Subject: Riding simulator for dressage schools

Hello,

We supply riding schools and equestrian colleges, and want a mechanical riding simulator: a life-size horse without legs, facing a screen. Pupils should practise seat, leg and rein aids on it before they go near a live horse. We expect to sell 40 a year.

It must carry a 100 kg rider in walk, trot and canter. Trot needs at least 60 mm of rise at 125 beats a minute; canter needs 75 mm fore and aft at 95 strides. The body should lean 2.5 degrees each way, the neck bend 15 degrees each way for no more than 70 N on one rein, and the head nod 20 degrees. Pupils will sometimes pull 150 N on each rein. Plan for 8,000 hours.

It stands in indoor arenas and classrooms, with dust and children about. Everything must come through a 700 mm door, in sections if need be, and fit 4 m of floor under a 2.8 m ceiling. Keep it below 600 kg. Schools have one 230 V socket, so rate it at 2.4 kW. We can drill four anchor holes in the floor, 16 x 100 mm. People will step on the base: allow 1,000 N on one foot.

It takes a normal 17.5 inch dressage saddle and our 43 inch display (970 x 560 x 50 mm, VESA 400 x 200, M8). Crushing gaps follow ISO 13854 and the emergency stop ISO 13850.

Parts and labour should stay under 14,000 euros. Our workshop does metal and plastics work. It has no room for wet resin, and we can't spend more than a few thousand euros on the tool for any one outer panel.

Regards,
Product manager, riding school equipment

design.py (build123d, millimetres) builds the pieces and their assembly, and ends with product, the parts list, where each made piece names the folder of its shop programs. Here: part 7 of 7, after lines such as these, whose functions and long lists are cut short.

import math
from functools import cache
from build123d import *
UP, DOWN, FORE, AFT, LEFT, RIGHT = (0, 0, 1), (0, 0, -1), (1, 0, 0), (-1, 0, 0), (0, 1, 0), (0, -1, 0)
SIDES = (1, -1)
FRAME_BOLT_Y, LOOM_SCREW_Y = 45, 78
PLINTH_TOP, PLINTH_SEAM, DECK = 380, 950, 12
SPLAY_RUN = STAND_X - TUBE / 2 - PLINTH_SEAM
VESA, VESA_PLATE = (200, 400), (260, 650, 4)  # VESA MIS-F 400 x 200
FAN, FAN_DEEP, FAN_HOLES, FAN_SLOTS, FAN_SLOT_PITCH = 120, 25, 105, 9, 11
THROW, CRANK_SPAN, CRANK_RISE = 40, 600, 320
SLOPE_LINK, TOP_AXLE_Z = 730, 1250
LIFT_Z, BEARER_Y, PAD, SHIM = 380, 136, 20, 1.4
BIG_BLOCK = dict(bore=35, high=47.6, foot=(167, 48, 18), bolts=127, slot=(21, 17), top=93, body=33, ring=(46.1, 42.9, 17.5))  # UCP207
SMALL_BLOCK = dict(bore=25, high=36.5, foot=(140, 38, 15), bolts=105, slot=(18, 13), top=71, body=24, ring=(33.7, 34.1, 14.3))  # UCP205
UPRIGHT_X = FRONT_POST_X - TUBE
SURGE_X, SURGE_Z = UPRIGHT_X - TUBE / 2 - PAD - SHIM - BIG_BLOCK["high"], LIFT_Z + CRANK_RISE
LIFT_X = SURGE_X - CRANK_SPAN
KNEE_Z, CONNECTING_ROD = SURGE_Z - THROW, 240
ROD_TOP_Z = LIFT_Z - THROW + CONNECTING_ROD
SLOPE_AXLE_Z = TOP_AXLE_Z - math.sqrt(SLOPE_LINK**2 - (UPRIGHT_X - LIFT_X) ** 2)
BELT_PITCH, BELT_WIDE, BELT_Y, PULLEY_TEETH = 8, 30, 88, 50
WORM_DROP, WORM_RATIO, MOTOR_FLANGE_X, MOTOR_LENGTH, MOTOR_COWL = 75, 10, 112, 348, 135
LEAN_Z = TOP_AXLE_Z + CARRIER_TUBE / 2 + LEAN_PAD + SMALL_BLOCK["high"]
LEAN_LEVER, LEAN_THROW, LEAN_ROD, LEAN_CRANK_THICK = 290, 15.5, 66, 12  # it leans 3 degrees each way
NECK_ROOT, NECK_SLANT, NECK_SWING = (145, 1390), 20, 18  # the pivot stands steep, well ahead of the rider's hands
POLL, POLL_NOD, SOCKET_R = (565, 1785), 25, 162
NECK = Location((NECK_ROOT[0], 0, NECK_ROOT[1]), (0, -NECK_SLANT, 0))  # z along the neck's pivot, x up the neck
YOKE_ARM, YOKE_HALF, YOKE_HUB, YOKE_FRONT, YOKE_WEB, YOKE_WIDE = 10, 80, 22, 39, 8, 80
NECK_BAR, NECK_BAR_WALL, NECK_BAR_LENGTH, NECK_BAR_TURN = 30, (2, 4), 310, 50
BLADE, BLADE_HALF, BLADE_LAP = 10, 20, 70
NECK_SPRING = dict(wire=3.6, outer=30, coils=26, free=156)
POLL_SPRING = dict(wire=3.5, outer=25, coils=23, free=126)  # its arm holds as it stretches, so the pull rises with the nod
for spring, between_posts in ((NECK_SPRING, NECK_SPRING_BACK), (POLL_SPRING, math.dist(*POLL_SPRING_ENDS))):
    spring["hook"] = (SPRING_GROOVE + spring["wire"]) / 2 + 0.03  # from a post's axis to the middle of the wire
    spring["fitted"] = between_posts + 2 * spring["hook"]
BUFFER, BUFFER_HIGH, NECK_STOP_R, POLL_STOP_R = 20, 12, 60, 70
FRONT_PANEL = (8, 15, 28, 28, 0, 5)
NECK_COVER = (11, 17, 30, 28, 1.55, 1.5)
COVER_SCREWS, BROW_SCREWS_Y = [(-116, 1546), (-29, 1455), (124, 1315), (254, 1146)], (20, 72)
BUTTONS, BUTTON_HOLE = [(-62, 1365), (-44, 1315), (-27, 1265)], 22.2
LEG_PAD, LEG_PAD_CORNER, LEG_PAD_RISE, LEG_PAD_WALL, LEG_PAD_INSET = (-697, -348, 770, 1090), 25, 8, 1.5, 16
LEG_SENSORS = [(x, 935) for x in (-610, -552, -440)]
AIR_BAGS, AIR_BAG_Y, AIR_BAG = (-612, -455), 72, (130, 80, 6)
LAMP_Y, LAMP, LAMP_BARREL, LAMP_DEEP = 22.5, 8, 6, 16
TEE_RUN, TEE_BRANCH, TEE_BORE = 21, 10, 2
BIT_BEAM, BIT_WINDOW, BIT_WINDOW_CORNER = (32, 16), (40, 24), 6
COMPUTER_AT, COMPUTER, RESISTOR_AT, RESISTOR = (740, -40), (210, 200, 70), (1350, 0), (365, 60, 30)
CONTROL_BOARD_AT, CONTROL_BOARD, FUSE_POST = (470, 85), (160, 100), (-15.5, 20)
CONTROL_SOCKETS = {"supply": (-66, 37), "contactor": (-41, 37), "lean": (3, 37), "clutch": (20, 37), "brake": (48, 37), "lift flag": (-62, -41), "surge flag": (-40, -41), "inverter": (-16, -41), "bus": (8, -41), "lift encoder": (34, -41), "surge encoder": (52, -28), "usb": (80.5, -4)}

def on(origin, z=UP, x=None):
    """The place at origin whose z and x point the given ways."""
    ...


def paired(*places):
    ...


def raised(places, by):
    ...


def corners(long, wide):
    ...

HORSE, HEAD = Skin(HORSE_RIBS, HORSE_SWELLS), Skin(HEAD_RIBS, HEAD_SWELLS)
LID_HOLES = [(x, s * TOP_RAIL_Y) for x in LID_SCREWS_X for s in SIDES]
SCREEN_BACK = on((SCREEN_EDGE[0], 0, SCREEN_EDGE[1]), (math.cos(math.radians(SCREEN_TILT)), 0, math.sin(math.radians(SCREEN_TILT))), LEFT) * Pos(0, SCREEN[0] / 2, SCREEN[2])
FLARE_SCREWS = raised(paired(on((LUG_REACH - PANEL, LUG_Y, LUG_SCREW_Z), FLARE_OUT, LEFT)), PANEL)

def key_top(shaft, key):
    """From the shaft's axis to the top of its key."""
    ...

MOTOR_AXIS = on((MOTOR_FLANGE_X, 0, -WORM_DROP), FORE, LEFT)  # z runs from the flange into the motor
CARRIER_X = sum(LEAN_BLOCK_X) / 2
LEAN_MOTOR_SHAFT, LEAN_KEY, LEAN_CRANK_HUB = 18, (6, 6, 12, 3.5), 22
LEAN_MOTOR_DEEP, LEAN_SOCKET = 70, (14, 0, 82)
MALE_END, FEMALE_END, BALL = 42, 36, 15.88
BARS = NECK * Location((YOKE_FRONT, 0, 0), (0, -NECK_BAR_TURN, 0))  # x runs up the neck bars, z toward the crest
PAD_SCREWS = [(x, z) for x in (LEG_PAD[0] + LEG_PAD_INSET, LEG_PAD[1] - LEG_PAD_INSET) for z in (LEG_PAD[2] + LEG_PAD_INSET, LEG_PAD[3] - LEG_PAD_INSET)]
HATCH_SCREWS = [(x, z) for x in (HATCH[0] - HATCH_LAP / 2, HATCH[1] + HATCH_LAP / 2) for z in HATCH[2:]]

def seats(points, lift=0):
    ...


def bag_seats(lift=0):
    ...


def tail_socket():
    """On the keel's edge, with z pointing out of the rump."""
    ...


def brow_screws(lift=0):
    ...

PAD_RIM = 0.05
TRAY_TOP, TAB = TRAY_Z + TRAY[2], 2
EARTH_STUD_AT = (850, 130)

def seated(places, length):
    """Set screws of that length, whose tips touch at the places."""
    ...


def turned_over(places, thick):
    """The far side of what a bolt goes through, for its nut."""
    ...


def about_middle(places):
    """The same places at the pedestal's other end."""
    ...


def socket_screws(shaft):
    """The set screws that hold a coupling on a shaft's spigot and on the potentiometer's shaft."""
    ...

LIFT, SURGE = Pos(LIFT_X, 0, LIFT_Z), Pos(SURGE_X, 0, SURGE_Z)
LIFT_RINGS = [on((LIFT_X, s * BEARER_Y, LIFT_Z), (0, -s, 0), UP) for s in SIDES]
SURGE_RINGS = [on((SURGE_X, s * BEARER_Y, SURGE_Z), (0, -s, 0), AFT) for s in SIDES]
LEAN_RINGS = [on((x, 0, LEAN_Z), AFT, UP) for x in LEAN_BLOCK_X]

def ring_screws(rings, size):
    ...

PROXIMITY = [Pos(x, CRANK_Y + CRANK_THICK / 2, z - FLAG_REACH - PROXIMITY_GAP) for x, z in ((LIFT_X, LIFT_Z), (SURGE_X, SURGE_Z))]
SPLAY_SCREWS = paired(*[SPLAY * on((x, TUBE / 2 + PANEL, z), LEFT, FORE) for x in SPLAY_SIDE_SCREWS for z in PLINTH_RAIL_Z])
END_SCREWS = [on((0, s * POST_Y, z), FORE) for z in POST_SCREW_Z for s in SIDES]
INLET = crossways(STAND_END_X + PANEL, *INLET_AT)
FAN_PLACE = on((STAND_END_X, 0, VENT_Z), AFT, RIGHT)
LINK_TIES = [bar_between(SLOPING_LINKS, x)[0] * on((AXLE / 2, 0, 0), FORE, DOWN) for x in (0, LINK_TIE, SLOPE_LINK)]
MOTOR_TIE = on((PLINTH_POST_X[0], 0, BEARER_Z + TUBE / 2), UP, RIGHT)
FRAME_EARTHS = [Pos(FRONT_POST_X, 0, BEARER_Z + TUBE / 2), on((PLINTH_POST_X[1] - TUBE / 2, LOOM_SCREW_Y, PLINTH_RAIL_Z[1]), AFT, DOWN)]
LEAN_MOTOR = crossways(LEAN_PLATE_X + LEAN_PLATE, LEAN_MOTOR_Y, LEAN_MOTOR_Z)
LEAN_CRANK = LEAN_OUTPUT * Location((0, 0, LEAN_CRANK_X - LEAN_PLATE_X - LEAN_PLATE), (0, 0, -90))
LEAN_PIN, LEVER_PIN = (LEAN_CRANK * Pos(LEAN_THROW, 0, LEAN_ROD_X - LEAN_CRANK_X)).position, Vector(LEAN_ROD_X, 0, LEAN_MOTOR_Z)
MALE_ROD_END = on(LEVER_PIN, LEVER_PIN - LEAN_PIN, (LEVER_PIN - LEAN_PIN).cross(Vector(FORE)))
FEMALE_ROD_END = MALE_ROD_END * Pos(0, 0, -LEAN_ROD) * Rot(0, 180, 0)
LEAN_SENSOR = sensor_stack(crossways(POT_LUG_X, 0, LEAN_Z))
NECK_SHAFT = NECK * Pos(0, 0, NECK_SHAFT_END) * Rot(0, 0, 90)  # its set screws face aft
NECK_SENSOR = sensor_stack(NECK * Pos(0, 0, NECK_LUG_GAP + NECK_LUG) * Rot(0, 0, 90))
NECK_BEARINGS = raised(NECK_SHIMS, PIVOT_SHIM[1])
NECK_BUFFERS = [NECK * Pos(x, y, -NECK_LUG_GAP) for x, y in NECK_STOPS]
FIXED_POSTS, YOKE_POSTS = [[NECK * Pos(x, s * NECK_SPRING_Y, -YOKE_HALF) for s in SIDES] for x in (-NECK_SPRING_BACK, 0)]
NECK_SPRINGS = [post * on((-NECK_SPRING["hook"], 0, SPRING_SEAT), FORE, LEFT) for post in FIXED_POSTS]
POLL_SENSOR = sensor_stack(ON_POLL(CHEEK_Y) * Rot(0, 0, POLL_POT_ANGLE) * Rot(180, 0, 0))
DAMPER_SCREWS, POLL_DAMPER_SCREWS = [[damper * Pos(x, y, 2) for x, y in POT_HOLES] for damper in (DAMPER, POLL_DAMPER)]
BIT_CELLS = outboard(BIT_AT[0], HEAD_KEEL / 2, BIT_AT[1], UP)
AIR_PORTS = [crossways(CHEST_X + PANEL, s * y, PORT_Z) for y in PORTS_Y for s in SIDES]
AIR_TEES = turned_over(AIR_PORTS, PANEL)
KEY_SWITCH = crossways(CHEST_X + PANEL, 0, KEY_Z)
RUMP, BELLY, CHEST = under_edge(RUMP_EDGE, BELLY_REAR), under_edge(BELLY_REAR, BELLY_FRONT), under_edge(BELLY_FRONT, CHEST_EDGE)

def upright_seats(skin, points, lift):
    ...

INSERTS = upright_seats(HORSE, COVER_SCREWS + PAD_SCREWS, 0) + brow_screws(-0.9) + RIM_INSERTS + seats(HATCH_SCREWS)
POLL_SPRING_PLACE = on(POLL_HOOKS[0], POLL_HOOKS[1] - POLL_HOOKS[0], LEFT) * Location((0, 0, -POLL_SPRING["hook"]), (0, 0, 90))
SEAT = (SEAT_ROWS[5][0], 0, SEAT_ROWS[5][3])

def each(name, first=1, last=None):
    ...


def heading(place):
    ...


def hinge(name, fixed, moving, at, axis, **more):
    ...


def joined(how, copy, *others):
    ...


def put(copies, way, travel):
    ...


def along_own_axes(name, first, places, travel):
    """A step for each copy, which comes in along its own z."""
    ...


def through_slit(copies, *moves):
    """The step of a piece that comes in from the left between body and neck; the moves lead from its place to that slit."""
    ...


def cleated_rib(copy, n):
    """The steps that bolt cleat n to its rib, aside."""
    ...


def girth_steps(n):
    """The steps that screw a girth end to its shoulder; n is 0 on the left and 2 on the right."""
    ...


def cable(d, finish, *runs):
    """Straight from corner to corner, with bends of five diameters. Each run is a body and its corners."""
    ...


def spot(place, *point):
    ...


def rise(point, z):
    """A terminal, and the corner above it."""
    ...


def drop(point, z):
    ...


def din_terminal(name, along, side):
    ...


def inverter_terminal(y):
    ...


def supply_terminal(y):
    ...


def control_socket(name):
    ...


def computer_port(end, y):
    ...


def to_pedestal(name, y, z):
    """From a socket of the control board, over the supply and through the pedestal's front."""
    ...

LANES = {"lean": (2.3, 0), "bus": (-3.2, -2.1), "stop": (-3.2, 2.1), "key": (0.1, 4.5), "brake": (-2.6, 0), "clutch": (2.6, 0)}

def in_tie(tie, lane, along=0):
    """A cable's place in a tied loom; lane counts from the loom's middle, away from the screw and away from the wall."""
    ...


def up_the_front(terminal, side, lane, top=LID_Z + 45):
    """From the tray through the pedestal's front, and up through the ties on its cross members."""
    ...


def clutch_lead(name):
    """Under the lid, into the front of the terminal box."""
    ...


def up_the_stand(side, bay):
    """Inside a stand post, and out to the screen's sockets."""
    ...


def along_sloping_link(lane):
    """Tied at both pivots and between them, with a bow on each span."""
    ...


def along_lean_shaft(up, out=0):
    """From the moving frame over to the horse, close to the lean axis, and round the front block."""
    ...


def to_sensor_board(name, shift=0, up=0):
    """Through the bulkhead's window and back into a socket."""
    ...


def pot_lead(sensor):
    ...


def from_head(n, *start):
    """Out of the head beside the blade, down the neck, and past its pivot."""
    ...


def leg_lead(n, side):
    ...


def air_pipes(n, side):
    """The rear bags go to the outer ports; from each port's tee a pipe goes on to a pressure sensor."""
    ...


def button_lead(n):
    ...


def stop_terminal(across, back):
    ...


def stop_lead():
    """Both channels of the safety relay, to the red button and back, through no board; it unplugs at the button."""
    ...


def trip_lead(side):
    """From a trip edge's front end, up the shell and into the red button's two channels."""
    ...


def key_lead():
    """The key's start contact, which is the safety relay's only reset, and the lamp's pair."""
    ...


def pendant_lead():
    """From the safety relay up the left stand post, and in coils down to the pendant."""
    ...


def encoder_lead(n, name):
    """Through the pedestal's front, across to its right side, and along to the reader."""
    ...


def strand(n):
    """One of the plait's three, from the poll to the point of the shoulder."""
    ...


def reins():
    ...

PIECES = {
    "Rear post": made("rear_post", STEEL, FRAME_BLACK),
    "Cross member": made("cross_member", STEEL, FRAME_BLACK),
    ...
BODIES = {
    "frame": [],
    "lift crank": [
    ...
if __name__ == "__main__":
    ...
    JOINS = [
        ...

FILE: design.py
        *joined("press", "Pivot bush-1", "Cheek plate-1"),
        *joined("press", "Pivot bush-2", "Cheek plate-2"),
        *joined("press", "Tube plug-1", "Stand post-1"),
        *joined("press", "Tube plug-2", "Stand post-2"),
        *joined("press", "Tube plug-3", "Screen mast-1"),
        *joined("press", "Tube plug-4", "Screen mast-2"),
        *joined("press", "Tube plug-5", "Screen mast-1"),
        *joined("press", "Tube plug-6", "Screen mast-2"),
        *joined("snap", "Stand post-1", "Cable bush-1", "Cable bush-2"),
        *joined("snap", "Stand post-2", "Cable bush-3", "Cable bush-4"),
        *joined("snap", "DIN rail-1", "Circuit breaker-1", "Contactor-1", "Contactor-2", "Safety relay-1", "Terminal row-1", "Relay fuse-1", "Coil fuse-1", "Fan fuse-1"),
        *joined("snap", "Chest plate-1", "Pilot lamp-1"),
        *joined("magnet", "Pendant box-1", "Stand post-1"),
        *joined("clamp", "Bit ring-1", "Bit clamp-1"),
        *joined("clamp", "Bit ring-2", "Bit clamp-2"),
        *joined("glue", "Left quarter-1", "Back keel-1", "Loin rib-1", "Cantle rib-1", "Seat rib-1", "Left shoulder-1", "Rump floor-1", "Belly batten-1", "Air bag-1", "Leg sensor-1", "Leg sensor-2"),
        *joined("glue", "Left shoulder-1", "Back keel-1", "Seat rib-3", "Girth rib-1", "Chest floor-1", "Belly batten-1", "Chest brow-1", "Air bag-2", "Leg sensor-3"),
        *joined("glue", "Left neck shell-1", "Crest keel-1", "Throat keel-1"),
        *joined("glue", "Right quarter-1", "Back keel-1", "Loin rib-2", "Cantle rib-2", "Seat rib-2", "Right shoulder-1", "Rump floor-1", "Belly batten-2", "Air bag-3", "Leg sensor-4", "Leg sensor-5"),
        *joined("glue", "Right shoulder-1", "Back keel-1", "Seat rib-4", "Girth rib-2", "Chest floor-1", "Belly batten-2", "Chest brow-1", "Air bag-4", "Leg sensor-6"),
        *joined("glue", "Right neck shell-1", "Crest keel-1", "Throat keel-1"),
        *joined("glue", "Seat rib-1", "Seat rib-3"),
        *joined("glue", "Seat rib-2", "Seat rib-4"),
        *joined("glue", "Rump floor-1", "Rump flap-1"),
        *joined("press", "Left shoulder-1", *each("Insert", 1, 4), *each("Insert", 7, 8), *each("Insert", 30, 33)),
        *joined("press", "Left quarter-1", *each("Insert", 5, 6)),
        *joined("press", "Right shoulder-1", *each("Insert", 9, 12), *each("Insert", 15, 16)),
        *joined("press", "Right quarter-1", *each("Insert", 13, 14)),
        *joined("press", "Chest brow-1", *each("Insert", 17, 20)),
        *joined("press", "Belly batten-1", *each("Insert", 21, 23)),
        *joined("press", "Belly batten-2", *each("Insert", 24, 26)),
        *joined("press", "Chest floor-1", *each("Insert", 27, 29)),
        *joined("tie", "Lean shaft-1", "Cable tie-1", "Cable tie-2"),
        *joined("glue", "Tail-1", "Back keel-1"),
        *joined("glue", "Service panel-1", "Vent grille-1", "Vent grille-2", "Vent grille-3"),
        *joined("glue", "Mane-1", "Right neck shell-1"),
        *joined("rests", "Grip mat-1", "Left shoulder-1", "Right shoulder-1", "Saddle cloth-1"),
    ]

    ORDER = [
        # Pedestal frame
        {"group": "pedestal frame", "steps": [
            put(each("Rear post", 1, 2), UP, 40),
            put(each("Cross member", 1, 3), AFT, 60),
            put(each("Pedestal rail", 1, 4), FORE, 40),
            put(each("Front post", 1, 2), FORE, 40),
            put(each("Cross member", 4, 6), FORE, 60),
            put(each("Upright", 1, 2), UP, 600),
            put(["Link axle-1"], LEFT, 400),
            put(each("Bearing pad", 1, 2), UP, 40),
            put(each("Surge pad", 1, 2), AFT, 40),
            put(["Reducer bed-1"], DOWN, 160),
            put(each("Castor plate", 1, 2), DOWN, 40),
            put(each("Foot plate", 1, 2), DOWN, 40),
            put(each("Flare lug", 1, 2), FORE, 40),
            put(each("Flare lug", 3, 4), AFT, 40),
            put(each("Sensor bracket", 1, 2), LEFT, 70),
            put(each("Top rail", 1, 2), UP, 40),
            put(["Panel stay-1", "Panel stay-3"], LEFT, 70),
            put(["Panel stay-2", "Panel stay-4"], RIGHT, 70),
            put(each("Jack lug", 1, 2), UP, 40),
        ]},
        put(["@pedestal frame"], UP, 50),
        put(["Castor bracket-1", "Castor wheel-1"], DOWN, 30),
        put(["Castor bracket-2", "Castor wheel-2"], DOWN, 30),
        put(each("Castor screw", 1, 8), DOWN, 15),
        put(["Frame earth tag-1"], UP, 10),
        put(["Panel screw-1"], UP, 14),
        put(each("Eye tie", 1, 4), AFT, 110),
        put(each("Panel screw", 2, 5), AFT, 110),
        put(each("Shim", 1, 2), UP, 20),
        put(each("Shim", 3, 4), AFT, 20),
        put(each("Encoder reader", 1, 2), LEFT, 30),
        put(each("Reader screw", 1, 4), LEFT, 25),
        # Lift shaft
        {"group": "lift shaft", "steps": [
            put(["Reducer housing-1", "Worm wheel-1", "Motor housing-1", "Motor rotor-1"], UP, 50),
            {"group": "keyed shaft", "steps": [
                put(["Lift shaft-1"], UP, 40),
                put(each("Hub key", 1, 2), UP, 15),
            ]},
            put(["@keyed shaft"], LEFT, 300),
            put(["Lift pulley-1"], LEFT, 130),
            put(["Hub screw-1"], FORE, 22),
            put(["Encoder ring-1"], RIGHT, 100),
            put(["Encoder screw-1"], UP, 14),
            put(["Crank block-1", "Crank block ring-1"], LEFT, 100),
            put(["Crank block-2", "Crank block ring-2"], RIGHT, 100),
            *along_own_axes("Ring screw", 1, ring_screws(LIFT_RINGS, BIG_BLOCK), 7),
            put(each("Crank key", 1, 2), UP, 12),
            put(["Crank-1"], LEFT, 25),
            put(["Crank-2"], RIGHT, 25),
            put(["Crank pin-1"], LEFT, 25),
            put(["Crank pin-2"], RIGHT, 25),
            put(each("Pinch screw", 1, 2), UP, 48),
        ]},
        put(["@lift shaft"], UP, 700),
        *[{"put": [copy], "path": [(0, y, 0), (x, 0, 0), (0, 0, 800)]} for copy, (x, y) in zip(each("Nut plate", 1, 4), corners(48, 52))],
        # Surge shaft
        {"group": "surge shaft", "steps": [
            put(["Surge shaft-1"], UP, 40),
            put(["Hub key-3"], UP, 15),
            put(["Clutch field-1", "Clutch output-1", "Clutch input-1"], LEFT, 300),
            put(["Hub screw-2"], FORE, 16),
            put(["Surge pulley-1"], LEFT, 150),
            put(["Hub screw-3"], FORE, 15),
            put(["Encoder ring-2"], RIGHT, 100),
            put(["Encoder screw-2"], UP, 14),
            put(["Crank block-3", "Crank block ring-3"], LEFT, 100),
            put(["Crank block-4", "Crank block ring-4"], RIGHT, 100),
            *along_own_axes("Ring screw", 5, ring_screws(SURGE_RINGS, BIG_BLOCK), 7),
            put(each("Crank key", 3, 4), UP, 12),
            put(["Crank-3"], LEFT, 25),
            put(["Crank-4"], RIGHT, 25),
            put(["Crank pin-3"], LEFT, 25),
            put(["Crank pin-4"], RIGHT, 25),
            put(each("Pinch screw", 3, 4), UP, 48),
        ]},
        {"put": ["@surge shaft"], "path": [(-120, 0, 0), (0, 0, 320)]},
        {"put": ["Belt-1"], "in_place": "threaded"},  # looped over the left ends of both shafts, while their blocks are loose
        put(each("Block washer", 5, 8), AFT, 80),
        put(each("Block bolt", 5, 8), AFT, 80),
        put(each("Clutch bolt", 1, 2), FORE, 75),
        {"group": "left jack screw", "steps": [put(["Jack screw-1"], UP, 20), put(["Jack nut-1"], AFT, 32)]},
        put(["@left jack screw"], FORE, 30),
        {"group": "right jack screw", "steps": [put(["Jack screw-2"], UP, 20), put(["Jack nut-2"], AFT, 32)]},
        put(["@right jack screw"], FORE, 30),
        put(each("Foot washer", 1, 4), DOWN, 10),
        put(each("Reducer bolt", 1, 4), DOWN, 38),
        put(each("Block washer", 1, 4), UP, 80),
        put(each("Block bolt", 1, 4), UP, 80),
        {"put": each("Proximity nut", 1, 2), "path": [(0, 0, 3), (0, 60, 0)]},
        put(each("Proximity sensor", 1, 2), DOWN, 28),
        put(each("Proximity nut", 3, 4), DOWN, 28),
        # Moving frame and links
        {"group": "moving frame", "steps": [
            put(each("Carrier rail", 1, 2), UP, 40),
            put(each("Carrier cross", 1, 2), UP, 50),
            put(["Link axle-2"], LEFT, 400),
            put(each("Carrier post", 1, 2), DOWN, 40),
            put(each("Knee axle", 1, 2), LEFT, 400),
            put(["Carrier brace-1"], LEFT, 50),
            put(["Carrier brace-2"], RIGHT, 50),
            put(each("Lean pad", 1, 2), UP, 40),
            put(["Lean motor plate-1"], DOWN, 40),
            put(["Lean sensor lug-1"], FORE, 40),
        ]},
        put(["@moving frame"], UP, 540),
        {"group": "left connecting rod", "steps": [
            put(["Connecting rod-1"], UP, 40),
            put(["Bearing outer-1", "Bearing inner-1"], LEFT, 20),
            put(["Bearing outer-2", "Bearing inner-2"], LEFT, 20),
        ]},
        put(["@left connecting rod"], LEFT, 60),
        {"group": "right connecting rod", "steps": [
            put(["Connecting rod-2"], UP, 40),
            put(["Bearing outer-3", "Bearing inner-3"], RIGHT, 20),
            put(["Bearing outer-4", "Bearing inner-4"], RIGHT, 20),
        ]},
        put(["@right connecting rod"], RIGHT, 60),
        put(["Narrow tie-1"], AFT, 80),
        put(["Tie screw-1"], LEFT, 28),
        put(["Tie screw-2"], RIGHT, 28),
        put(["Axle washer-1", "Axle washer-3"], LEFT, 20),
        put(["Axle washer-2", "Axle washer-4"], RIGHT, 20),
        put(["Axle screw-1", "Axle screw-3"], LEFT, 20),
        put(["Axle screw-2", "Axle screw-4"], RIGHT, 20),
        {"group": "left level link", "steps": [
            put(["Level link-1"], UP, 40),
            put(["Bearing outer-5", "Bearing inner-5"], LEFT, 20),
            put(["Bearing outer-6", "Bearing inner-6"], LEFT, 20),
        ]},
        put(["@left level link"], LEFT, 60),
        {"group": "right level link", "steps": [
            put(["Level link-2"], UP, 40),
            put(["Bearing outer-7", "Bearing inner-7"], RIGHT, 20),
            put(["Bearing outer-8", "Bearing inner-8"], RIGHT, 20),
        ]},
        put(["@right level link"], RIGHT, 60),
        put(["Narrow tie-2"], UP, 80),
        put(["Tie screw-3"], LEFT, 28),
        put(["Tie screw-4"], RIGHT, 28),
        put(["Axle washer-5", "Axle washer-7"], LEFT, 20),
        put(["Axle washer-6", "Axle washer-8"], RIGHT, 20),
        put(["Axle screw-5", "Axle screw-7"], LEFT, 20),
        put(["Axle screw-6", "Axle screw-8"], RIGHT, 20),
        put(["Front lid-1"], FORE, 200),
        put(["Middle lid-1"], RIGHT, 450),
        put(["Rear lid-1"], AFT, 400),
        put(each("Lid screw", 1, len(LID_HOLES)), UP, 12),
        {"group": "left sloping link", "steps": [
            put(["Sloping link-1"], UP, 40),
            put(["Bearing outer-9", "Bearing inner-9"], LEFT, 20),
            put(["Bearing outer-10", "Bearing inner-10"], LEFT, 20),
        ]},
        put(["@left sloping link"], LEFT, 60),
        {"group": "right sloping link", "steps": [
            put(["Sloping link-2"], UP, 40),
            put(["Bearing outer-11", "Bearing inner-11"], RIGHT, 20),
            put(["Bearing outer-12", "Bearing inner-12"], RIGHT, 20),
        ]},
        put(["@right sloping link"], RIGHT, 60),
        put(["Narrow tie-3"], UP, 80),
        put(["Tie screw-5"], LEFT, 28),
        put(["Tie screw-6"], RIGHT, 28),
        put(["Axle washer-9", "Axle washer-11"], LEFT, 20),
        put(["Axle washer-10", "Axle washer-12"], RIGHT, 20),
        put(["Axle screw-9", "Axle screw-11"], LEFT, 20),
        put(["Axle screw-10", "Axle screw-12"], RIGHT, 20),
        put(each("Eye tie", 5, 7), heading(LINK_TIES[0]), 70),
        put(each("Panel screw", 6, 8), heading(LINK_TIES[0]), 70),
        # Cradle and lean drive
        put(["Lean block-1", "Lean block ring-1"], UP, 80),
        put(["Lean block-2", "Lean block ring-2"], UP, 80),
        put(each("Foot washer", 5, 8), UP, 60),
        put(each("Foot bolt", 1, 4), UP, 60),
        put(["Lean motor-1", "Lean motor shaft-1"], FORE, 40),
        put(each("Short screw", 1, 4), AFT, 25),
        put(["Lean crank-1"], AFT, 20),
        put(["Pivot screw-1"], heading(seated([LEAN_CRANK * on((-key_top(LEAN_MOTOR_SHAFT, LEAN_KEY), 0, LEAN_CRANK_THICK / 2), AFT)], 10)[0]), 12),
        {"group": "cradle", "steps": [
            put(["Spine-1"], UP, 40),
            put(each("Wing", 1, 4), DOWN, 60),
            put(["Lean lever-1"], DOWN, 40),
            put(each("Front hanger", 1, 2), DOWN, 40),
            put(["Neck post-1"], FORE, 40),
            put(["Neck gusset-1"], LEFT, 40),
            put(["Neck gusset-2"], RIGHT, 40),
            put(["Bulkhead-1"], FORE, 40),
            put(each("Neck lug", 1, 2), FORE, 40),
            put(["Spring bar-1"], AFT, 40),
            put(["Ball washer-2"], DOWN, 30),
            {"group": "lean rod", "steps": [
                put(["Male rod end-1", "Rod end ball-1"], UP, 20),
                put(["Rod nut-1"], -heading(MALE_ROD_END * Pos(0, 0, FEMALE_END - LEAN_ROD)), 20),
                put(["Female rod end-1", "Rod end ball-2"], heading(FEMALE_ROD_END), 20),
            ]},
            put(["@lean rod"], DOWN, 60),
            put(["Tie screw-8"], FORE, 28),
        ]},
        {"put": ["@cradle"], "path": [(0, 0, 100), (-40, 0, 0), (0, 0, 320)]},  # the lean rod comes down behind the moving frame
        put(each("Lean spacer", 1, 2), RIGHT, 100),
        put(each("Lean shim", 1, 2), RIGHT, 100),
        put(["Lean shaft-1"], AFT, 900),
        *along_own_axes("Ring screw", 9, ring_screws(LEAN_RINGS, SMALL_BLOCK), 7),
        put(each("Hub screw", 4, 6), LEFT, 15),
        put(["Ball washer-1"], DOWN, 30),
        put(["Tie screw-7"], AFT, 28),
        put(each("Guard standoff", 1, 4), AFT, 60),
        put(["Lean guard-1"], AFT, 70),
        put(each("Guard screw", 1, 4), AFT, 14),
        put(["Coupling-1"], FORE, 14),
        {"put": each("Sensor standoff", 1, 2), "path": [(16, 0, 0), (0, 0, -150)]},
        {"group": "lean sensor", "steps": [
            put(["Sensor plate-1"], UP, 40),
            put(["Potentiometer-1", "Potentiometer shaft-1"], FORE, 28),
            put(["Potentiometer nut-1"], AFT, 26),
        ]},
        put(["@lean sensor"], heading(LEAN_SENSOR["plate"][0]), 30),
        {"put": each("Panel screw", 9, 10), "path": [(16, 0, 0), (0, 0, -150)]},
        put(each("Socket screw", 1, 2), DOWN, 12),
        # Neck pivot
        *[put([f"Pivot outer-{n}", f"Pivot inner-{n}"], -heading(place), 15) for n, place in enumerate(NECK_BEARINGS, 1)],
        *along_own_axes("Buffer", 1, NECK_BUFFERS, 15),
        *along_own_axes("Short screw", 5, raised(NECK_BUFFERS, BUFFER_HIGH), 22),
        *along_own_axes("Spring post", 1, FIXED_POSTS, 15),
        *along_own_axes("Short screw", 7, turned_over(FIXED_POSTS, YOKE_ARM), 22),
        *along_own_axes("Sensor standoff", 3, NECK_SENSOR["posts"], 14),
        {"group": "neck sensor", "steps": [
            put(["Sensor plate-2"], UP, 40),
            put(["Potentiometer-2", "Potentiometer shaft-2"], -heading(NECK_SENSOR["body"][0]), 28),
            put(["Potentiometer nut-2"], heading(NECK_SENSOR["nut"][0]), 26),
            put(["Coupling-2"], -heading(NECK_SHAFT), 20),
            put(["Socket screw-4"], heading(socket_screws(NECK_SHAFT)[1]), 12),
        ]},
        put(["@neck sensor"], heading(NECK_SENSOR["plate"][0]), 50),
        *along_own_axes("Panel screw", 13, NECK_SENSOR["screws"], 14),
        # Plinth, stand and screen
        {"group": "plinth frame", "steps": [
            put(each("Plinth post", 1, 4), UP, 40),
            put(each("Cross member", 7, 10), FORE, 60),
            put(["Plinth rail-1", "Plinth rail-3"], LEFT, 60),
            put(["Plinth rail-2", "Plinth rail-4"], RIGHT, 60),
            put(each("Splayed rail", 1, 4), FORE, 40),
            put(each("Stand post", 1, 2), FORE, 40),
            put(each("Stand bar", 1, 3), FORE, 60),
            put(each("Foot plate", 3, 4), DOWN, 40),
        ]},
        put(["@plinth frame"], FORE, 100),
        put(each("Frame bolt", 1, 4), AFT, 115),
        put(each("Frame nut", 1, 4), FORE, 15),
        {"group": "screen frame", "steps": [
            put(each("Screen mast", 1, 2), UP, 40),
            put(["Stand bar-4"], FORE, 60),
            put(each("Screen wedge", 1, 2), AFT, 40),
            put(["Screen plate-1"], AFT, 40),
        ]},
        put(["@screen frame"], FORE, 300),
        put(each("Frame bolt", 5, 8), FORE, 115),
        put(each("Dome nut", 1, 4), AFT, 15),
        put(each("Cable bush", 1, 2), RIGHT, 12),
        put(each("Cable bush", 3, 4), LEFT, 12),
        put(each("Tube plug", 1, 4), UP, 20),
        put(each("Tube plug", 5, 6), DOWN, 20),
        put(["Screen-1"], -heading(SCREEN_BACK), 60),
        *along_own_axes("Axle screw", 13, [SCREEN_BACK * Pos(x, y, VESA_PLATE[2]) for x, y in corners(*VESA[::-1])], 20),
        put(["Pendant box-1", "Pendant mushroom-1"], LEFT, 40),
        # Electrics
        {"group": "tray", "steps": [
            put(["Tray-1"], UP, 40),
            put(["Power supply-1"], UP, 40),
            put(each("Case washer", 1, 4), DOWN, 10),
            put(each("Case screw", 1, 4), DOWN, 10),
            put(["Inverter-1"], UP, 40),
            put(["Computer-1"], UP, 40),
            put(each("Unit screw", 1, 8), UP, 10),
            {"group": "switchgear", "steps": [
                put(["DIN rail-1"], UP, 40),
                put(["Circuit breaker-1"], UP, 20),
                put(each("Contactor", 1, 2), UP, 20),
                put(["Safety relay-1"], UP, 20),
                put(["Terminal row-1"], UP, 20),
                put(["Relay fuse-1", "Fan fuse-1"], UP, 20),
                put(["Coil fuse-1"], UP, 60),
            ]},
            put(["@switchgear"], UP, 40),
            put(["Earth tag-1"], UP, 10),
            put(each("Unit screw", 13, 15), UP, 10),
            put(each("Board standoff", 1, 5), UP, 10),
            put(["Control board-1"], UP, 40),
            put(each("Board screw", 1, 5), UP, 10),
        ]},
        {"put": ["@tray"], "path": [(0, 0, 6), (0, 460, 0)]},
        put(each("Panel screw", 17, 20), UP, 15),
        put(["Frame earth tag-2"], AFT, 10),
        put(["Panel screw-21"], AFT, 14),
        put(["Eye tie-8"], UP, 90),
        put(["Panel screw-22"], UP, 90),
        {"put": each("Cable tie", 1, 2), "in_place": "tied"},
        # Panels
        put(["Floor pan-1"], RIGHT, 460),
        put(each("Panel screw", 23, 26), UP, 14),
        {"group": "splayed floor", "steps": [
            put(["Splayed floor-1"], UP, 40),
            put(["Brake resistor-1"], UP, 40),
            put(each("Unit screw", 9, 12), UP, 10),
            put(["Resistor hood-1"], UP, 40),
            put(each("Hood screw", 1, 4), UP, 10),
        ]},
        put(["@splayed floor"], RIGHT, 680),
        *[{"put": each("Panel screw", 27, 30)[n::2], "path": [(0, 0, 14), (0, s * 200, 0)]} for n, s in enumerate(SIDES)],
        put(["Front panel-1"], FORE, 30),
        *along_own_axes("Panel screw", 31, END_SCREWS[2:] + FLARE_SCREWS, 14),
        put(["Rear panel-1"], AFT, 30),
        *along_own_axes("Panel screw", 35, about_middle(END_SCREWS + FLARE_SCREWS), 14),
        put(["Side panel-1"], LEFT, 30),
        put(["Side panel-2"], RIGHT, 30),
        put(["Plinth side-1"], RIGHT, 30),
        {"group": "service panel", "steps": [
            put(["Service panel-1"], UP, 40),
            put(each("Vent grille", 1, 3), RIGHT, 10),
        ]},
        put(["@service panel"], LEFT, 30),
        put(each("Panel screw", 41, 74)[::2], LEFT, 14),
        put(each("Panel screw", 41, 74)[1::2], RIGHT, 14),
        put(["Splayed side-1"], LEFT, 30),
        put(["Splayed side-2"], RIGHT, 30),
        *along_own_axes("Panel screw", 75, SPLAY_SCREWS, 14),
        {"group": "plinth end", "steps": [
            put(["Plinth end-1"], UP, 40),
            put(["Mains inlet-1", "Mains rocker-1"], FORE, 40),
            put(each("Shell screw", 1, 2), FORE, 12),
            put(["Fan frame-1", "Fan rotor-1"], AFT, 30),
            put(each("Fan screw", 1, 4), FORE, 42),
            put(each("Fan nut", 1, 4), AFT, 12),
        ]},
        put(["@plinth end"], FORE, 60),
        put(each("Panel screw", 87, 90), FORE, 14),
        {"put": ["Plinth top-1"], "turn": {"at": (0, 0, PLINTH_TOP), "axis": RIGHT, "angle": 17}, "path": [(0, 0, 20), (0, -700, 0)]},  # its tongue swings down between the stand posts
        put(each("Deck screw", 1, 10), UP, 22),

        # Body: it is bonded and wired aside, and lowered on to the wings
        {"group": "body", "steps": [
            put(["Left quarter-1"], UP, 40),
            cleated_rib("Cantle rib-1", 1),
            put(["@cleated rib 1"], RIGHT, 350),
            put(["Loin rib-1", "Seat rib-1"], RIGHT, 350),
            put(["Seat rib-3"], FORE, 20),
            {"group": "left shoulder", "steps": [
                put(["Left shoulder-1"], UP, 40),
                put(["Stop button-1", "Stop cap-1"], heading(seats(BUTTONS[:1], 0.27)[0]), 40),
                put(["Push button-1", "Button cap-1"], heading(seats(BUTTONS[1:], 0.27)[0]), 40),
                put(["Push button-2", "Button cap-2"], heading(seats(BUTTONS[1:], 0.27)[1]), 40),
                *along_own_axes("Switch nut", 1, turned_over(seats(BUTTONS), FRONT_PANEL[5] + 0.25), 32),
                put(["Left girth end-1", *each("Girth buckle", 1, 2)], LEFT, 20),
                *girth_steps(0),
                cleated_rib("Girth rib-1", 3),
                put(["@cleated rib 3"], RIGHT, 350),
            ]},
            put(["@left shoulder"], LEFT, 350),
            put(["Back keel-1"], RIGHT, 40),
            {"group": "right quarter", "steps": [
                put(["Right quarter-1"], UP, 40),
                cleated_rib("Cantle rib-2", 2),
                put(["@cleated rib 2"], LEFT, 350),
                put(["Loin rib-2", "Seat rib-2"], LEFT, 350),
                put(["Seat rib-4"], FORE, 20),
            ]},
            put(["@right quarter"], RIGHT, 350),
            {"group": "right shoulder", "steps": [
                put(["Right shoulder-1"], UP, 40),
                put(["Right girth end-1", *each("Girth buckle", 3, 4)], RIGHT, 20),
                *girth_steps(2),
                cleated_rib("Girth rib-2", 4),
                put(["@cleated rib 4"], LEFT, 350),
            ]},
            put(["@right shoulder"], RIGHT, 350),
            put(["Rump floor-1"], heading(RUMP), 20),
            put(["Rump flap-1"], heading(RUMP), 20),
            put(["Chest floor-1"], heading(CHEST), 20),
            put(each("Belly batten", 1, 2), DOWN, 20),
            put(["Chest brow-1"], FORE, 50),
            *along_own_axes("Insert", 1, INSERTS, 8),
            put(each("Trip edge", 1, 2), DOWN, 20),
            put(each("Rim screw", 1, 6), heading(BELLY), 12),
            put(each("Leg sensor", 1, 3), LEFT, 15),
            put(each("Leg sensor", 4, 6), RIGHT, 15),
            put(["Left leg pad-1"], LEFT, 60),
            put(["Right leg pad-1"], RIGHT, 60),
            *along_own_axes("Unit screw", 24, upright_seats(HORSE, PAD_SCREWS, PAD_RIM + LEG_PAD_WALL), 12),
            *along_own_axes("Air bag", 1, paired(*bag_seats()), 18),
            put(["Hatch cover-1"], LEFT, 160),
            *along_own_axes("Hatch screw", 1, seats(HATCH_SCREWS), 10),
        ]},
        put(["@body"], UP, 850),
        put(each("Body screw", 1, 4), UP, 140),
        put(each("Board standoff", 6, 9), FORE, 10),
        put(["Sensor board-1"], FORE, 40),
        put(each("Board screw", 6, 9), FORE, 10),
        put(each("Chest standoff", 1, 4), FORE, 12),
        # Neck and head
        {"group": "neck and head", "steps": [
            {"group": "neck spine", "steps": [
                put(["Yoke web-1"], UP, 40),
                put(["Upper yoke arm-1"], heading(NECK * Pos(0, 0, YOKE_HALF)), 40),
                put(["Lower yoke arm-1"], -heading(NECK * Pos(0, 0, -YOKE_HALF - YOKE_ARM)), 40),
                *along_own_axes("Neck bar", 1, [BARS * on((0, s * (BLADE + NECK_BAR) / 2, 0), FORE, UP) for s in SIDES], 40),
                put(["Blade-1"], FORE, 80),
            ]},
            put(["@neck spine"], UP, 40),
            *along_own_axes("Spring post", 3, YOKE_POSTS, 15),
            *along_own_axes("Short screw", 9, turned_over(YOKE_POSTS, YOKE_ARM), 22),
            put(["Poll pin-1"], LEFT, 50),
            put(["Pivot screw-4"], UP, 13),
            put(["Poll shim-1"], LEFT, 30),
            put(["Poll shim-2"], RIGHT, 30),
            {"group": "right cheek", "steps": [
                put(["Cheek plate-1"], UP, 40),
                put(["Pivot bush-1"], LEFT, 15),
            ]},
            put(["@right cheek"], RIGHT, 40),
            put(["Head keel-1"], LEFT, 40),
            put(each("Buffer", 3, 4), LEFT, 30),
            {"group": "left cheek", "steps": [
                put(["Cheek plate-2"], UP, 40),
                put(["Pivot bush-2"], RIGHT, 15),
            ]},
            put(["@left cheek"], LEFT, 40),
            put(each("Through screw", 1, 4), LEFT, 38),
            put(each("Lock nut", 1, 4), RIGHT, 14),
            put(["Through screw-5"], LEFT, 38),
            put(["Spring post-5"], RIGHT, 15),
            put(["Damper case-2", "Damper rotor-2"], RIGHT, 20),
            put(each("Damper screw", 1, 2), RIGHT, 14),
            put(each("Cell sleeve", 1, 2), LEFT, 15),
            put(["Bit load cell-1"], LEFT, 15),
            put(["Bit load cell-2"], RIGHT, 15),
            put(each("Cell bolt", 1, 2), LEFT, 38),
            put(each("Cell nut", 1, 2), RIGHT, 14),
            put(each("Post stud", 1, 2), LEFT, 32),
            put(["Cheek post-1"], LEFT, 15),
            put(["Cheek post-2"], RIGHT, 15),
            put(["Muzzle post-1"], LEFT, 15),
            put(["Muzzle post-2"], RIGHT, 15),
            put(["Long spring post-1"], RIGHT, 15),
            put(["Short screw-11"], LEFT, 22),
            put(["Poll spring-1"], RIGHT, 40),
            put(["Coupling-3"], LEFT, 14),
            put(each("Sensor standoff", 5, 6), LEFT, 14),
            {"group": "poll sensor", "steps": [
                put(["Sensor plate-3"], UP, 40),
                put(["Potentiometer-3", "Potentiometer shaft-3"], LEFT, 28),
                put(["Potentiometer nut-3"], RIGHT, 26),
            ]},
            put(["@poll sensor"], heading(POLL_SENSOR["plate"][0]), 30),
            put(each("Panel screw", 15, 16), LEFT, 14),
            put(each("Socket screw", 5, 6), DOWN, 12),
            {"put": ["Crest keel-1"], "path": [heading(BARS) * 60, (0, 150, 0)]},
            {"put": ["Throat keel-1"], "path": [heading(BARS) * -36, (0, 150, 0)]},
            put(each("Keel bolt", 1, 4), LEFT, 85),
            put(each("Lock nut", 13, 16), RIGHT, 14),
            put(["Left neck shell-1"], LEFT, 120),
            put(["Right neck shell-1"], RIGHT, 120),
            put(["Left head shell-1"], LEFT, 100),
            put(["Right head shell-1"], RIGHT, 100),
            put(["Shell screw-3", "Shell screw-5"], LEFT, 12),
            put(["Shell screw-4", "Shell screw-6"], RIGHT, 12),
            put(["Bit ring-1", "Rein end-1"], LEFT, 30),
            put(["Bit ring-2", "Rein end-2"], RIGHT, 30),
            put(["Bit clamp-1"], LEFT, 15),
            put(["Bit clamp-2"], RIGHT, 15),
            put(each("Clamp screw", 1, 2), LEFT, 22),
            put(each("Clamp screw", 3, 4), RIGHT, 22),
        ]},
        put(["@neck and head"], heading(NECK * Rot(0, 90, 0)), 200),
        through_slit(["Pivot shim-1"], (-45, 0, 0)),
        through_slit(["Pivot shim-2"], (30, 0, 0)),
        put(["Neck shaft-1"], -heading(NECK_SHAFT), 520),  # from below, through the opening of the chest
        through_slit(["Pivot screw-2"], (-20, 0, 0)),
        through_slit(["Pivot screw-3"], (-20, 0, 0), (0, 0, 15), (0, 48, 0), (60, 0, 0)),
        through_slit(["Socket screw-3"], (-45, 0, 0)),
        put(["Neck spring-1"], LEFT, 50),
        put(["Neck spring-2"], RIGHT, 50),
        through_slit(["Damper case-1", "Damper rotor-1"], (0, 0, -20), (40, 0, 0)),
        *along_own_axes("Panel screw", 11, DAMPER_SCREWS, 14),
        put(["Chest flap-1"], heading(CHEST), 20),
        put(each("Rim screw", 7, 9), heading(CHEST), 12),
        {"group": "chest plate", "steps": [
            put(["Chest plate-1"], UP, 40),
            put(each("Air port", 1, 4), FORE, 15),
            put(each("Air tee", 1, 4), AFT, 10),
            put(["Key switch-1", "Key-1"], FORE, 50),
            put(["Switch nut-4"], AFT, 45),
            put(["Pilot lamp-1"], FORE, 20),
        ]},
        put(["@chest plate"], FORE, 60),
        put(each("Panel screw", 91, 94), FORE, 14),
        put(["Left neck cover-1"], LEFT, 220),
        put(["Right neck cover-1"], RIGHT, 220),
        *along_own_axes("Unit screw", 16, upright_seats(HORSE, COVER_SCREWS, NECK_COVER[4]), 10),
        *along_own_axes("Case screw", 5, brow_screws(NECK_COVER[4]), 12),
        # Hair and tack
        put(["Tail-1"], heading(tail_socket()), 40),
        put(["Mane-1"], RIGHT, 300),
        put(["Grip mat-1"], UP, 400),
        put(["Saddle cloth-1"], UP, 440),
        {"put": ["Rear billet-1"], "in_place": "threaded"},
        {"put": ["Front billet-1"], "in_place": "threaded"},
        put(["Saddle-1"], UP, 450),
        put(["Stirrup leather-1", "Stirrup iron-1"], LEFT, 100),
        put(["Stirrup leather-2", "Stirrup iron-2"], RIGHT, 100),
        {"put": ["Headpiece-1"], "in_place": "threaded"},
        {"put": ["Throatlatch-1"], "in_place": "threaded"},
        {"put": ["Browband-1"], "in_place": "threaded"},
        put([*each("Bridle buckle", 1, 2), "Bridle buckle-5"], LEFT, 15),
        put(each("Bridle buckle", 3, 4), RIGHT, 15),
        put(each("Keeper", 1, 3), LEFT, 15),
        put(each("Keeper", 4, 6), RIGHT, 15),
        put(["Bridle buckle-6"], LEFT, 15),
        put(["Bridle buckle-7"], RIGHT, 15),
    ]

    # Rails:
    #   230 V 16 A: inlet > breaker > terminals > supply, computer, screen, and contactor > inverter > 1.5 kW motor, 3 x 230 V 6.1 A (screened, 1.5 mm2).
    #   Inverter's DC link: chopper > brake resistor. Its thermal switch lies in the mains contactor's coil circuit, so a shorted chopper loses its mains.
    #   Earth: inlet > tray > terminals > both frames, and with their own cables to motor, inverter, supply, computer and screen.
    #   24 V 21 A: supply > control board > 500 mA fuse > both crank sensors, both crank encoders and the bus. Supply (2.5 mm2) > three fuse terminals:
    #   T 0.5 A > fan; T 0.5 A > safety relay and the pilot lamp; T 3.15 A (0.75 mm2) > the relay's contacts > both contactors' coils and the delayed rail.
    #   24 V delayed, 1.3 A: safety relay > inverter's torque-off input and its brake relay > the lift motor's brake, by a pair in the motor's cable.
    #   24 V switched, 8 A: second contactor (2.5 mm2) > control board > surge brake 1.9 A, clutch 1.9 A and lean motor, each on its MOSFET.
    #   The lean motor (1.5 mm2) takes 1.7 A, and 3.8 A at its peak; the board limits it to 4 A, behind a 5 A fuse.
    #   5 V 0.5 A: made on each board. The sensor board feeds and reads six leg sensors, four pressure sensors, two bit cells,
    #   the neck, poll and lean potentiometers, three buttons and the key switch, and reports over RS-485.
    # Stop circuit, two channels that the safety relay limits to 50 mA: relay > the pendant's mushroom, which latches > red button on the shoulder >
    # both trip edges > the key's two "on" contacts > relay. If any opens, clutch and lean motor drop and the surge brake closes at once;
    # the relay keeps its feed, so the inverter ramps down, and then its torque is cut, the lift brake closes and the mains contactor opens.
    # Both brakes close by their springs if the mains fail. The lamp beside the key shows that the relay has dropped,
    # and only the key's start contact, in line with both mirror contacts, resets it.
    # Each crank has a ring encoder, which its flag sets to zero; the other axes have potentiometers. Leads inside the shells are bonded to them, and unplug at the sensor board.
    # The bit cells read the rein aids. The neck runs on ball bearings, so its droop follows the lean faithfully, and the program takes it off the neck's reading.
    MAINS, SIGNAL, EARTH = "black rubber", "grey rubber", "green rubber"
    CABLES = [
        cable(8, MAINS, ("frame", spot(INLET, 0, -19.5, -32), spot(INLET, 0, -19.5, -95), (1150, -130, 300), (960, -40, 300), *drop(din_terminal("breaker", 0, 1), 300))),  # inlet to breaker
        cable(3, EARTH, ("frame", spot(INLET, 0, -11.5, -32), spot(INLET, 0, -11.5, -62), (1450, -160, 240), (1050, -160, TRAY_TOP + 6), (980, EARTH_STUD_AT[1], TRAY_TOP + 6), (EARTH_STUD_AT[0] + 5, EARTH_STUD_AT[1], TRAY_TOP + 1.6))),  # inlet to tray
        cable(3, EARTH, ("frame", (EARTH_STUD_AT[0], EARTH_STUD_AT[1] - 5, TRAY_TOP + 1.6), (EARTH_STUD_AT[0], 70, TRAY_TOP + 3), (610, 70, TRAY_TOP + 3), (590, -20, 215), *drop(din_terminal("terminals", 31, 1), 215))),  # tray to terminals
        cable(3, EARTH, ("frame", *rise(din_terminal("terminals", 31, -1), 352), (60, 30, 352), spot(FRAME_EARTHS[0], 0, 30, 4), spot(FRAME_EARTHS[0], 0, 5, 1.6))),  # pedestal frame
        cable(3, EARTH, ("frame", *rise(din_terminal("terminals", 18, 1), 275), (870, LOOM_SCREW_Y, 275), spot(FRAME_EARTHS[1], 35, 0, 3), spot(FRAME_EARTHS[1], 5, 0, 1.6))),  # plinth frame and stand
        cable(8, MAINS, ("frame", *rise(din_terminal("breaker", 0, -1), 300), (420, -175, 300), *drop(din_terminal("terminals", -18, -1), 300))),  # breaker to terminals
        cable(8, MAINS, ("frame", *rise(din_terminal("terminals", -6, -1), 315), *drop(din_terminal("contactor", 6, -1), 315))),  # terminals to contactor
        cable(8, MAINS, ("frame", *rise(din_terminal("contactor", -6, 1), 327), *drop(inverter_terminal(-10), 327))),  # contactor to inverter
        cable(7, MAINS, ("frame", *rise(din_terminal("terminals", -18, 1), 240), (470, -10, 240), *drop(supply_terminal(-38), 240))),  # terminals to supply
        cable(7, MAINS, ("frame", *rise(din_terminal("terminals", 18, -1), 240), (580, -110, 240), (580, -110, TRAY_TOP + 18), computer_port(-1, -110))),  # terminals to computer
        cable(7, MAINS, ("frame", *rise(din_terminal("terminals", 6, -1), 255), *up_the_stand(-1, -60))),  # terminals to screen
        cable(6, MAINS, ("frame", computer_port(1, 30), (880, 30, TRAY_TOP + 18), *up_the_stand(1, 60))),  # video and sound
        cable(4, SIGNAL, ("frame", (CONTROL_BOARD_AT[0] + CONTROL_SOCKETS["usb"][0], CONTROL_BOARD_AT[1] + CONTROL_SOCKETS["usb"][1], TRAY_TOP + 18), (580, 81, TRAY_TOP + 18), (600, 30, TRAY_TOP + 18), computer_port(-1, 30))),  # USB
        cable(11, "orange rubber", ("frame", *rise(inverter_terminal(-32), 345), in_tie(MOTOR_TIE, (0, 0), 70), in_tie(MOTOR_TIE, (0, 0), -140), (-290, 0, 415), spot(LIFT * MOTOR_AXIS, 0, 110, 169))),  # inverter to motor and its brake
        cable(6, "white rubber", ("frame", *[(RESISTOR_AT[0] - RESISTOR[0] / 2 - out, RESISTOR_AT[1], TRAY_TOP + 18) for out in (0, 48)], (1000, 20, 295), (860, 20, 295), (760, 20, 345), *drop(inverter_terminal(-20), 345))),  # brake resistor
        cable(8, "red rubber", ("frame", *rise(supply_terminal(19), 258), *drop(control_socket("supply"), 258))),  # 24 V to the board
        *[cable(5, "red rubber", ("frame", *rise(supply_terminal(y), z), *drop(din_terminal(fuse, 0, 1), z))) for fuse, y, z in (("relay fuse", -9.5, 270), ("coil fuse", 0, 312), ("fan fuse", 9.5, 319))],  # 24 V to the three fuses
        cable(4, "red rubber", ("frame", *rise(din_terminal("relay fuse", 0, -1), 342), (470, -70, 342), *drop(din_terminal("relay", -6, 1), 342))),  # fused feed of the safety relay
        cable(4, "red rubber", ("frame", *rise(din_terminal("coil fuse", 0, -1), 328), (480, -150, 328), *drop(din_terminal("relay", 3, -1), 328))),  # fused feed of its contacts
        cable(4, "red rubber", ("frame", *rise(din_terminal("fan fuse", 0, -1), 285), (660, 110, 285), *[spot(FAN_PLACE, -y, 40, z) for y, z in ((110, 80), (110, 12), (FAN / 2, 12))])),  # fan, fused
        pendant_lead(),
        stop_lead(),
        *[trip_lead(side) for side in SIDES],
        cable(3, "yellow rubber", ("horse", stop_terminal((4, 5), 34), stop_terminal((4, 5), 65), (-20, 62, 1230), (10, 8, 1150), spot(KEY_SWITCH, 5, 3, -150), spot(KEY_SWITCH, 5, 3, -45))),  # both channels, on through the key
        key_lead(),
        *[cable(1.5, finish, ("horse", *[spot(KEY_SWITCH, y, up, z) for y, z in ((LAMP_Y, -LAMP_DEEP), (LAMP_Y, -75), (8, -75), (8, -45))])) for finish, up in (("red rubber", 1), (MAINS, -1))],  # pilot lamp
        cable(8, "red rubber", ("frame", *rise(din_terminal("24 V contactor", 6, 1), 278), *drop(control_socket("contactor"), 278))),  # switched 24 V, there and back
        cable(3, SIGNAL, ("frame", *rise(din_terminal("relay", 0, -1), 292), *drop(din_terminal("24 V contactor", -17, -1), 292))),  # its coil and mirror contact
        cable(3, SIGNAL, ("frame", *rise(din_terminal("relay", -6, -1), 285), *drop(din_terminal("contactor", -17, -1), 285))),  # mains contactor's coil and mirror contact
        cable(4, "white rubber", ("frame", *[(RESISTOR_AT[0] - RESISTOR[0] / 2 - out, RESISTOR_AT[1] - 15, TRAY_TOP + 18) for out in (0, 48)], (1000, 5, 295), (860, 5, 295), (760, 5, 355), *drop(din_terminal("contactor", -17, 1), 355))),  # thermal switch, in line with that coil
        cable(4, SIGNAL, ("frame", *rise(din_terminal("relay", 6, -1), 335), *drop(inverter_terminal(10), 335))),  # torque off, and 24 V for the lift brake
        cable(4, SIGNAL, ("frame", *rise(control_socket("inverter"), 280), (300, -20, 310), *drop(inverter_terminal(30), 310))),  # run and speed
        *[clutch_lead(name) for name in ("brake", "clutch")],
        cable(4, SIGNAL, ("frame", *to_pedestal("lift flag", 122, 225), (-300, 150, 205), *drop(spot(PROXIMITY[0], 0, 0, -52), 205))),
        cable(4, SIGNAL, ("frame", *to_pedestal("surge flag", 130, 234), *drop(spot(PROXIMITY[1], 0, 0, -52), 234))),
        *[encoder_lead(n, name) for n, name in enumerate(("lift encoder", "surge encoder"))],
        cable(7, MAINS, ("frame", *up_the_front(control_socket("lean"), -1, LANES["lean"])), *along_sloping_link(LANES["lean"]), ("carrier", *[spot(LEAN_MOTOR * Pos(LEAN_SOCKET), 0, 0, out) for out in (70, 0)])),  # lean motor
        cable(4, SIGNAL, ("frame", *up_the_front(control_socket("bus"), -1, LANES["bus"])), *along_sloping_link(LANES["bus"]), (*along_lean_shaft(-2), (10, -15, 1140), *to_sensor_board("bus", -3, 7))),
        cable(3, SIGNAL, ("carrier", *pot_lead(LEAN_SENSOR)), ("horse", (-110, -10, 1360), (-110, -28, 1260), (10, -28, 1130), *to_sensor_board("lean"))),
        cable(3, SIGNAL, ("horse", *pot_lead(NECK_SENSOR), (-75, 48, 1440), (-75, 48, 1280), (10, 17, 1130), *to_sensor_board("neck"))),
        cable(3, SIGNAL, *from_head(0, spot(BIT_CELLS[0], BIT_BEAM[0] / 2, 0, 10), (670, 16, 1592), (530, 30, 1710))),
        cable(3, SIGNAL, *from_head(1, spot(BIT_CELLS[1], BIT_BEAM[0] / 2, 0, 10), (670, -16, 1592), (638, -16, 1625), (628, 20, 1650), (530, 30, 1714))),
        cable(3, SIGNAL, *from_head(2, *pot_lead(POLL_SENSOR), (640, 44, 1790), (590, 48, 1725), (530, 40, 1735))),
        cable(3, SIGNAL, ("horse", spot(KEY_SWITCH, 0, 0, -45), spot(KEY_SWITCH, 0, 0, -131), *to_sensor_board("key", -2))),
        *[button_lead(n) for n in range(len(BUTTONS))],
        *[leg_lead(n, side) for n in range(len(LEG_SENSORS)) for side in SIDES],
        *[pipe for n in range(len(AIR_BAGS)) for side in SIDES for pipe in air_pipes(n, side)],
        *[strand(n) for n in range(3)],
        reins(),
    ]

    product = {
        "name": "Interactive dressage simulator",
        "yearly": 40,
        "pieces": PIECES,
        "bodies": BODIES,
        "joins": JOINS,
        "joints": [
            hinge("lift", "frame", "lift crank", (LIFT_X, 0, LIFT_Z), LEFT),
            hinge("motor", "frame", "motor rotor", (LIFT_X + MOTOR_FLANGE_X, 0, LIFT_Z - WORM_DROP), FORE),
            hinge("surge", "frame", "surge crank", (SURGE_X, 0, SURGE_Z), LEFT),
            hinge("surge pulley", "frame", "surge pulley", (SURGE_X, BELT_Y, SURGE_Z), LEFT),
            hinge("lift pin", "lift crank", "connecting rods", (LIFT_X, 0, LIFT_Z - THROW), LEFT),
            hinge("knee", "connecting rods", "carrier", (LIFT_X, 0, ROD_TOP_Z), LEFT),
            hinge("surge pin", "surge crank", "level links", (SURGE_X, 0, KNEE_Z), LEFT),
            hinge("slope", "frame", "sloping links", (UPRIGHT_X, 0, SLOPE_AXLE_Z), LEFT),
            hinge("lean crank", "carrier", "lean crank", LEAN_MOTOR.position, FORE),
            hinge("lean pin", "lean crank", "lean rod", LEAN_PIN, FORE),
            hinge("lean", "carrier", "horse", (CARRIER_X, 0, LEAN_Z), FORE),
            hinge("neck", "horse", "neck", NECK.position, heading(NECK), range=[-NECK_SWING, NECK_SWING]),
            hinge("poll", "neck", "head", (POLL[0], 0, POLL[1]), LEFT, range=[0, POLL_NOD]),
        ],
        "loops": [
            {"between": ["level links", "carrier"], "at": (LIFT_X, 0, KNEE_Z), "axis": LEFT},
            {"between": ["sloping links", "carrier"], "at": (LIFT_X, 0, TOP_AXLE_Z), "axis": LEFT},
            {"between": ["lean rod", "horse"], "at": LEVER_PIN, "axis": FORE},
        ],
        "couples": [
            {"follows": "motor", "drive": "lift", "ratio": WORM_RATIO, "between": ["Motor rotor-1", "Worm wheel-1"], "unit": True},
            {"follows": "surge pulley", "drive": "lift", "between": ["Surge pulley-1", "Lift pulley-1"], "belt": "Belt-1"},
        ],
        "stops": [
            {"joint": "neck", "at": NECK_SWING, "between": ["Lower yoke arm-1", "Buffer-1"]},
            {"joint": "neck", "at": -NECK_SWING, "between": ["Lower yoke arm-1", "Buffer-2"]},
            {"joint": "poll", "at": 0, "between": ["Blade-1", "Buffer-3"]},
            {"joint": "poll", "at": POLL_NOD, "between": ["Blade-1", "Buffer-4"]},
        ],
        "springs": [
            *[{"copy": copy, "from": ["horse", place.position], "to": ["neck", (place * Pos(0, 0, NECK_SPRING["fitted"])).position]} for copy, place in zip(each("Neck spring", 1, 2), NECK_SPRINGS)],
            {"copy": "Poll spring-1", "from": ["neck", POLL_SPRING_PLACE.position], "to": ["head", (POLL_SPRING_PLACE * Pos(0, 0, POLL_SPRING["fitted"])).position]},
        ],
        # The covers' PVC is the soft grade, which folds over the swinging neck as rubber does
        "bends": [
            *[[f"{side} neck cover-1", piece] for side in ("Left", "Right") for piece in ("Left neck shell-1", "Right neck shell-1", "Crest keel-1", "Throat keel-1")],
        ],
        # 1.5 kW at 1420 rpm is 10.1 N m, and 90 N m behind the worm; with a rider the trot asks 60 on average and 100 at its peak.
        # The worm runs backwards, so the motor's brake holds the horse: 160 N m at the crank against 75 of weight.
        # The surge crank has no motor of its own: its clutch takes it along with the lift crank, or its brake holds it
        # In canter it asks 65 N m at its peak, and both cranks together 95. The gait changes on the run: the board reads both cranks to 0.35 degrees,
        # and closes the clutch ahead of the phase by the 12 degrees that it slips. What error is left, it trims by easing the clutch
        # while the load pulls the right way; the surge crank is parked by its encoder likewise.
        # The lean motor runs one way only, and its worm holds the horse while the rider mounts.
        "drives": [
            {"joint": "lift", "by": ["Motor housing-1", "Motor rotor-1"], "rated": 90, "peak": 135, "speed": 850, "brake": True},
            {"joint": "surge", "by": ["Clutch field-1", "Clutch output-1"], "rated": 85, "peak": 130, "speed": 630, "brake": True, "with": "lift"},
            {"joint": "lean crank", "by": ["Lean motor-1", "Lean motor shaft-1"], "rated": 9, "peak": 20, "speed": 90},  # slow, so that the rim stops within the safety edge's rubber
        ],
        "tools": [{"on": "Saddle-1", "at": SEAT, "payload_kg": 100}],
        "carries": [{"on": ["Saddle-1"], "newtons": 1650}],  # a rider of 100 kg at the bottom of a trot's stride
        "cables": CABLES,
        "order": ORDER,
        "show": [
            {"move": {"lift": 1485, "surge": 0, "lean crank": 150, "neck": 14, "poll": 20}, "seconds": 2.1, "steady": True},
            {"move": {"lift": 3285, "surge": 1800, "lean crank": 310, "neck": -14, "poll": 8}, "seconds": 3, "steady": True},
            {"move": {"lift": 3600, "surge": 1800, "lean crank": 360, "neck": 0, "poll": 0}, "seconds": 1.2},
        ],
        "stands": False,
        "mounted": each("Foot plate", 1, 4),  # each on a floor anchor, which belongs to the building
        "spec": {
            "grams": 450000,
            "volts": 230,
            "watts": 2400,
            "loads": [{"on": "Plinth top-1", "newtons": 1000, "way": DOWN, "at": (PLINTH_SEAM + SPLAY_RUN / 2, 0, PLINTH_TOP)}],  # one foot on its widest span
            "mates": [["Screen plate-1", "VESA 400x200"]],
            "flows": [{"of": "air", "bar": 1, "in": spot(port, 0, 0, 12), "out": spot(tee, 0, 0, TEE_RUN - 2), "bore": 1.5} for port, tee in zip(AIR_PORTS, AIR_TEES)],
        },
    }
